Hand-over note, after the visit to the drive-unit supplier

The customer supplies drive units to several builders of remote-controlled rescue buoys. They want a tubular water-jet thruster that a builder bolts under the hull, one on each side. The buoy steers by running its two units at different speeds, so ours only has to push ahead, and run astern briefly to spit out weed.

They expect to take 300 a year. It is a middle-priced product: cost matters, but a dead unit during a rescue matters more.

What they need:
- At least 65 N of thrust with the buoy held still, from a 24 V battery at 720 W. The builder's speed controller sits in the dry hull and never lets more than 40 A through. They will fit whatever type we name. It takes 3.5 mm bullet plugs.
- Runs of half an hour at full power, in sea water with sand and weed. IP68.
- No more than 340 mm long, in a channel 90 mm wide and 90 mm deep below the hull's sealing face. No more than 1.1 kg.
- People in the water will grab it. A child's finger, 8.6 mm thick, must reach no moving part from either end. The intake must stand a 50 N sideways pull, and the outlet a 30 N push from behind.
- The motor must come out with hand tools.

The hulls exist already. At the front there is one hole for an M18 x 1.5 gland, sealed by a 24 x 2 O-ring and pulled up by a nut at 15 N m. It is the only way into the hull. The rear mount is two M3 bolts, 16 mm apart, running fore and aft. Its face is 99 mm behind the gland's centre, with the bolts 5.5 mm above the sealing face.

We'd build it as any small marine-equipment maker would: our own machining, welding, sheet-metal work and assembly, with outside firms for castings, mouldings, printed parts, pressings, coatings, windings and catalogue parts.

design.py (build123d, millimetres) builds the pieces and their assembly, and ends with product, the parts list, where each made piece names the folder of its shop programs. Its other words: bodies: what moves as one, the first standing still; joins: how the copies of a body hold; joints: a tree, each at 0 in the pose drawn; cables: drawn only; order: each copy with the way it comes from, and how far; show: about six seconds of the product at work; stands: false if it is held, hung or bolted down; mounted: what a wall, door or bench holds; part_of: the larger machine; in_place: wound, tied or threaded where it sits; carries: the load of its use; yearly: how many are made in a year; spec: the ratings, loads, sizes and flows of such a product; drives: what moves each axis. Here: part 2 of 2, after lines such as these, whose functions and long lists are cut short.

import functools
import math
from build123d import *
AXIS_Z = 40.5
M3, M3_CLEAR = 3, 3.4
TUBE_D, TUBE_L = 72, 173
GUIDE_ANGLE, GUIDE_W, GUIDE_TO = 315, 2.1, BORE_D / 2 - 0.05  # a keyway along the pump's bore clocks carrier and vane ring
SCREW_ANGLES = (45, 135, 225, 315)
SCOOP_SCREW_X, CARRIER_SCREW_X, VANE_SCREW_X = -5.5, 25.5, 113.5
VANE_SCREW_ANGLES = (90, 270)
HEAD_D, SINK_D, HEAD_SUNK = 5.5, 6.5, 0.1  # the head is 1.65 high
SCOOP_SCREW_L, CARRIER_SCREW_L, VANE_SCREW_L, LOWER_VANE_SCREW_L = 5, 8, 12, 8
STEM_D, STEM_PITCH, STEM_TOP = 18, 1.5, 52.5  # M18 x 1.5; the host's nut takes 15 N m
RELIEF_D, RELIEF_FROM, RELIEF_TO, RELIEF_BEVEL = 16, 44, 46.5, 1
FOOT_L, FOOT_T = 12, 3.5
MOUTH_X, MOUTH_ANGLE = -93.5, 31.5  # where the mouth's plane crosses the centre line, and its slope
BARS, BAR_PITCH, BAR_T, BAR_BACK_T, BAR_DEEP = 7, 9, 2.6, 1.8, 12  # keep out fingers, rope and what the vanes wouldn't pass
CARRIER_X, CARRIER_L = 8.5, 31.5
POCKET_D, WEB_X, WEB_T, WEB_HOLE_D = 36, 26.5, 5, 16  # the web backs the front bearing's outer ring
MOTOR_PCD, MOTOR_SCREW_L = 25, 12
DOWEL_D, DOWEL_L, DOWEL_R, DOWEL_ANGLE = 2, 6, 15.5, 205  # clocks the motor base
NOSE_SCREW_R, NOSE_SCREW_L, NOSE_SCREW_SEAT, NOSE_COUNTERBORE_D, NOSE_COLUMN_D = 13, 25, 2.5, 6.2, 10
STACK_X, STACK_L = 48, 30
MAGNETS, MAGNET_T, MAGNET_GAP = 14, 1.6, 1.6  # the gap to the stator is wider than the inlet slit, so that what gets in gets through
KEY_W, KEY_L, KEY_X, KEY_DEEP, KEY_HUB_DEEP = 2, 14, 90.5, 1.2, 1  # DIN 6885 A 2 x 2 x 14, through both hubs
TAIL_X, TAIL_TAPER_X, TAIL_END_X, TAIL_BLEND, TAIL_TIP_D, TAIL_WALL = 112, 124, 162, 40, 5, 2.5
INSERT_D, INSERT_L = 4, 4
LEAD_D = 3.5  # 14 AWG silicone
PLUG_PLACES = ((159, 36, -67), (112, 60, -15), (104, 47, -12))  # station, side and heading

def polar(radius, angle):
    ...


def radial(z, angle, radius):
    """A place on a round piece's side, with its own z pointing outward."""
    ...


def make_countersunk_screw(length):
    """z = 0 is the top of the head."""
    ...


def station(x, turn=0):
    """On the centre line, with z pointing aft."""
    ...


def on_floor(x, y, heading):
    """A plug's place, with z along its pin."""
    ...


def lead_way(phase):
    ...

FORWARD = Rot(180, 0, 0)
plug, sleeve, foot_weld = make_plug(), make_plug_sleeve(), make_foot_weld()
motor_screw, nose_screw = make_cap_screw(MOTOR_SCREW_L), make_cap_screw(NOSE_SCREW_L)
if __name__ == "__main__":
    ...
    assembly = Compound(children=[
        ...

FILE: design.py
        station(0) * radial(VANE_SCREW_X, VANE_SCREW_ANGLES[0], TUBE_D / 2 + FOOT_T - HEAD_SUNK) * make_countersunk_screw(VANE_SCREW_L),  # Vane screw-1
        station(0) * radial(VANE_SCREW_X, VANE_SCREW_ANGLES[1], TUBE_D / 2 - HEAD_SUNK) * make_countersunk_screw(LOWER_VANE_SCREW_L),  # Lower vane screw-1
        *[station(WEB_X, angle) * Pos(MOTOR_PCD / 2, 0) * FORWARD * motor_screw for angle in SCREW_ANGLES],  # Motor screw
        *[station(CARRIER_X - NOSE_SCREW_SEAT, angle) * Pos(NOSE_SCREW_R, 0) * FORWARD * nose_screw for angle in (0, 180)],  # Nose screw
        *[on_floor(*place) * plug for place in PLUG_PLACES],  # Plug
        *[on_floor(*place) * sleeve for place in PLUG_PLACES],  # Plug sleeve
    ])


def copies(name, count):
    return [f"{name}-{k + 1}" for k in range(count)]


def made(folder, material, finish):
    return {"folder": folder, "material": material, "finish": finish}


def countersunk_screw(length):
    return {"bought": f"countersunk cross-recess screw ISO 7046 M3x{length}, A4, with locking patch", "material": "stainless steel 316", "finish": "stainless steel",
            "threads": [{"male": True, "d": M3, "pitch": 0.5, "from": [0, 0, -(SINK_D - M3) / 2], "to": [0, 0, -length]}]}


def radial_steps(name, angles):
    return [{"put": [copy], "from": [0, *polar(1, angle)], "travel": 20} for copy, angle in zip(copies(name, len(angles)), angles)]


def from_front(*names, travel=40):
    return {"put": list(names), "from": [-1, 0, 0], "travel": travel}


def from_aft(*names, travel=40):
    return {"put": list(names), "from": [1, 0, 0], "travel": travel}


def from_top(*names):
    return {"put": list(names), "from": [0, 0, 1], "travel": 25}


ALUMINIUM, ANODISED = "aluminium 6061-T6", "matt anodised aluminium"
STATOR = "wound stator 3530 for a brushless outer-rotor motor, 12 teeth, 320 KV, 24 V 40 A, sealed in epoxy, with its lead joints soldered solid"
FRONT_BEARING = "ball bearing S626-2RS, 6 x 19 x 6, stainless, with two rubber seals and marine grease"  # C0 700 N, against 120 N of thrust
REAR_BEARING = "ball bearing S696-2RS, 6 x 15 x 5, stainless, with two rubber seals and marine grease"
FILLER = "TIG filler rod ER5356"
ALL_MAGNETS = copies("Magnet", MAGNETS)

product = {
    "name": "Tubular water-jet thruster",
    "yearly": 300,
    "part_of": "remote-controlled rescue buoy",  # it brings the hull's O-ring, nut and two bolts
    "stands": False,
    "mounted": ["Boss-1", "Bracket-1"],
    "pieces": {
        "Tube": made("tube", ALUMINIUM, ANODISED),
        "Boss": {**made("boss", ALUMINIUM, ANODISED),
                 "threads": [{"male": True, "d": STEM_D, "pitch": STEM_PITCH, "from": [0, 0, STEM_TOP], "to": [0, 0, RELIEF_TO]}]},
        "Bracket": made("bracket", ALUMINIUM, ANODISED),
        "Scoop": made("scoop", "ASA", "black plastic"),
        "Vane ring": made("vane_ring", "PA12", "dark grey plastic"),
        "Carrier": made("carrier", ALUMINIUM, ANODISED),
        "Nose cone": made("nose_cone", "PA12", "black plastic"),
        "Motor base": made("motor_base", ALUMINIUM, ANODISED),
        "Shaft": made("shaft", "stainless steel 316", "stainless steel"),
        "Bearing spacer": made("bearing_spacer", "stainless steel 316", "stainless steel"),
        "Rotor base": made("rotor_base", ALUMINIUM, ANODISED),
        "Rotor ring": made("rotor_ring", "stainless steel 430", "black paint"),
        "Magnet cage": made("magnet_cage", "PA12", "white plastic"),
        "Impeller": made("impeller", ALUMINIUM, ANODISED),
        "Lead bush": made("lead_bush", "rubber EPDM", "black rubber"),
        # One unit, wound to order; it is drawn as two pieces, iron and copper, and neither moves
        "Stator core": {"bought": STATOR, "material": "laminated silicon steel, epoxy-coated", "finish": "green paint", "grams": 93},
        "Winding": {"bought": STATOR, "material": "enamelled copper in epoxy", "finish": "copper", "grams": 55},
        "Magnet": {"bought": f"arc magnet N42SH {STACK_L} x 7 x {MAGNET_T}, epoxy-coated", "material": "neodymium", "finish": "black paint", "grams": 2.5},
        "Magnet potting": {"bought": "two-part epoxy potting compound", "material": "epoxy resin", "finish": "black plastic", "grams": 1.4},
        "Front bearing outer ring": {"bought": FRONT_BEARING, "material": "stainless steel", "finish": "stainless steel", "grams": 6},
        "Front bearing inner ring": {"bought": FRONT_BEARING, "material": "stainless steel", "finish": "stainless steel", "grams": 2.2},
        "Bearing outer ring": {"bought": REAR_BEARING, "material": "stainless steel", "finish": "stainless steel", "grams": 2.7},
        "Bearing inner ring": {"bought": REAR_BEARING, "material": "stainless steel", "finish": "stainless steel", "grams": 1.2},
        "Key": {"bought": f"parallel key DIN6885 A {KEY_W} x {KEY_W} x {KEY_L}, A4", "material": "stainless steel 316", "finish": "stainless steel", "grams": 0.43},
        "Insert": {"bought": f"INSERT M3x{INSERT_L}", "material": "stainless steel 316", "finish": "stainless steel"},  # the stainless kind, for sea water
        "Dowel": {"bought": f"ISO2338 {DOWEL_D}x{DOWEL_L}", "material": "stainless steel 316", "finish": "stainless steel"},
        "Washer": {"bought": "ISO7089 M5", "material": "stainless steel 316", "finish": "stainless steel"},
        "Lock nut": {"bought": "ISO7040 M5", "material": "stainless steel 316", "finish": "stainless steel"},
        "Motor screw": {"bought": f"ISO4762 M3x{MOTOR_SCREW_L}", "material": "stainless steel 316", "finish": "stainless steel"},
        "Nose screw": {"bought": f"ISO4762 M3x{NOSE_SCREW_L}", "material": "stainless steel 316", "finish": "stainless steel"},
        "Scoop screw": countersunk_screw(SCOOP_SCREW_L),
        "Carrier screw": countersunk_screw(CARRIER_SCREW_L),
        "Vane screw": countersunk_screw(VANE_SCREW_L),
        "Lower vane screw": countersunk_screw(LOWER_VANE_SCREW_L),
        "Boss weld": {"bought": FILLER, "material": "aluminium 5356", "finish": ANODISED},
        "Foot weld": {"bought": FILLER, "material": "aluminium 5356", "finish": ANODISED},
        "Potting": {"bought": "two-part silicone potting compound", "material": "silicone", "finish": "black rubber", "grams": 0.7},
        "Plug": {"bought": "bullet plug 3.5 mm, 60 A", "material": "brass, plated", "finish": "nickel", "grams": 1},
        "Plug sleeve": {"bought": "heat-shrink sleeve 6 mm, adhesive-lined", "material": "polyolefin rubber", "finish": "black rubber", "grams": 0.1},
    },
    "bodies": {
        "duct": ["Tube-1"],
        "rotor": ["Shaft-1", "Front bearing inner ring-1", "Bearing spacer-1", "Bearing inner ring-1", "Rotor base-1", "Rotor ring-1", "Magnet cage-1",
                  *ALL_MAGNETS, "Magnet potting-1", "Impeller-1", "Key-1", *copies("Washer", 2), *copies("Lock nut", 2)],
    },
    "joins": [
        ["Boss-1", "Tube-1", "weld"],  # TIG fillet all round
        ["Bracket-1", "Tube-1", "weld"],  # TIG fillet along each side of the foot
        *[[bead, "Tube-1", "weld"] for bead in ("Boss weld-1", *copies("Foot weld", 2))],
        *[[insert, "Vane ring-1", "press"] for insert in copies("Insert", 2)],  # their knurls are melted in
        ["Dowel-1", "Motor base-1", "press"],  # m6 in H7, and shut in between two blind holes
        ["Dowel-2", "Carrier-1", "press"],  # m6 in H7, and shut in by the keyway's floor
        ["Front bearing outer ring-1", "Motor base-1", "press"],  # K7, between the base's shoulder and the carrier's web
        ["Stator core-1", "Motor base-1", "glue"],  # epoxy
        *[[copy, "Rotor ring-1", "glue"] for copy in ("Rotor base-1", "Magnet cage-1", *ALL_MAGNETS, "Magnet potting-1")],  # epoxy, on the ring's epoxy paint
        ["Lead bush-1", "Boss-1", "snap"],  # squeezed in the bore, with its bead in the groove
        ["Potting-1", "Motor base-1", "glue"],  # bonds to the primed slot and outlet, and to the leads' silicone, which epoxy doesn't
        *[[sleeve, plug, "glue"] for sleeve, plug in zip(copies("Plug sleeve", 3), copies("Plug", 3))],
    ],
    "joints": [{"name": "impeller", "type": "hinge", "on": "duct", "moves": "rotor", "at": [STACK_X + STACK_L / 2, 0, AXIS_Z], "axis": [-1, 0, 0]}],
    # Direct drive, 0.03 N m an ampere: 30 A rated, 40 A peak, 6500 rpm under load.
    "drives": [{"joint": "impeller", "by": ["Stator core-1", "Rotor ring-1"], "rated": 0.9, "peak": 1.2, "speed": 6500 * 6, "brake": False}],
    # Supply: one rail, 24 V and 40 A at most, from the host's battery through its 50 A fuse, main switch and 60 A sensorless controller.
    # The controller's outputs U, V and W reach the star-wound stator through three bullet plugs and three 14 AWG silicone leads.
    # The thruster has no brake, encoder, sensor or fan; the host's main switch and its stop on a lost signal cut the drive.
    "cables": [{"d": LEAD_D, "finish": "black rubber", "through": lead_way(phase)} for phase in range(3)],
    "order": [
        {"put": ["Tube-1"]},
        from_top("Boss-1"),
        from_top("Bracket-1"),
        from_top("Boss weld-1"),
        *radial_steps("Foot weld", (45, 135)),  # the weldment is then bored, drilled and anodised
        {"group": "vanes", "steps": [{"put": ["Vane ring-1"]}, *radial_steps("Insert", VANE_SCREW_ANGLES)]},
        from_front("@vanes", travel=180),  # along the keyway, to the shoulder
        *radial_steps("Vane screw", VANE_SCREW_ANGLES[:1]),
        *radial_steps("Lower vane screw", VANE_SCREW_ANGLES[1:]),
        {"group": "bell", "steps": [
            {"put": ["Rotor base-1"]},
            from_front("Rotor ring-1", travel=60),
            from_front("Magnet cage-1", travel=60),
            from_front(*ALL_MAGNETS, travel=60),  # north and south in turn
            {"put": ["Magnet potting-1"], "in_place": "poured"}]},  # the bell is then balanced to G 6.3 with epoxy putty
        {"group": "spindle", "steps": [
            {"put": ["Shaft-1"]},
            from_front("Bearing outer ring-1", "Bearing inner ring-1", travel=70),
            from_front("Bearing spacer-1", travel=70)]},
        {"group": "motor", "steps": [
            {"put": ["Motor base-1"]},
            from_front("Dowel-1"),
            from_front("Front bearing outer ring-1", "Front bearing inner ring-1"),
            from_aft("Stator core-1", "Winding-1", travel=50),
            {"put": ["Potting-1"], "in_place": "poured"},
            from_aft("@spindle", travel=70),
            from_front("Washer-2"),
            from_front("Lock nut-2"),  # it clamps both inner rings and the spacer against the shaft's collar
            {"put": ["Key-1"], "from": [0, 1, 0], "travel": 25},
            from_aft("@bell", travel=80),
            from_aft("Impeller-1"),
            from_aft("Washer-1"),
            from_aft("Lock nut-1"),  # it clamps impeller and bell against the collar; both nuts take 1.5 N m above their running torque, one held against the other
            from_front("Carrier-1"),
            from_front(*copies("Motor screw", 4)),  # with thread locker
            {"put": ["Dowel-2"], "from": [0, *polar(1, GUIDE_ANGLE)], "travel": 20}]},
        from_front("@motor", travel=140),  # the leads trail out of the carrier's open front, clear of the blades
        *radial_steps("Carrier screw", SCREW_ANGLES),  # crosswise, with the carrier held on the step
        from_top("Lead bush-1"),  # the leads are first hooked up through the boss's funnel; the greased bush then slides down them
        from_front("Nose cone-1", travel=60),
        from_front(*copies("Nose screw", 2), travel=60),  # with thread locker
        from_front("Scoop-1", travel=60),
        *radial_steps("Scoop screw", SCREW_ANGLES),  # 0.15 N m above the locking patch's running torque
        from_top(*copies("Plug", 3)),
        *[{"put": [sleeve], "from": [*polar(-1, place[2]), 0], "travel": 15} for sleeve, place in zip(copies("Plug sleeve", 3), PLUG_PLACES)],
    ],
    "show": [{"move": {"impeller": -180}, "seconds": 1.5}, {"move": {"impeller": 360}, "seconds": 1.5}, {"move": {"impeller": 2520}, "seconds": 3, "steady": True}],
    "carries": [{"on": ["Impeller-1"], "newtons": 120, "way": [-1, 0, 0]}],  # the pump's head of 34 kPa on the impeller, at 75 N of thrust
    "spec": {
        "size": [305, None, None],
        "grams": 900,
        "volts": 24, "watts": 720, "ip": 68,
        "mates": [["Boss-1", "M18x1.5"]],
        "loads": [{"joint": "impeller", "newton_metres": 1.2},
                  {"on": "Vane ring-1", "newtons": 30, "way": [-1, 0, 0], "at": [TAIL_END_X, 0, AXIS_Z]},  # the vanes' lift, or a push on the tail cone
                  {"on": "Scoop-1", "newtons": 50, "way": [0, 1, 0], "at": [MOUTH_X, 0, AXIS_Z]}],  # a hand that grips the middle bar
        "flows": [{"of": "water", "bar": 0.35, "in": [-60, BAR_PITCH / 2, AXIS_Z], "out": [TUBE_L - 3, 0, AXIS_Z], "bore": BAR_PITCH - BAR_T}],
    },
}
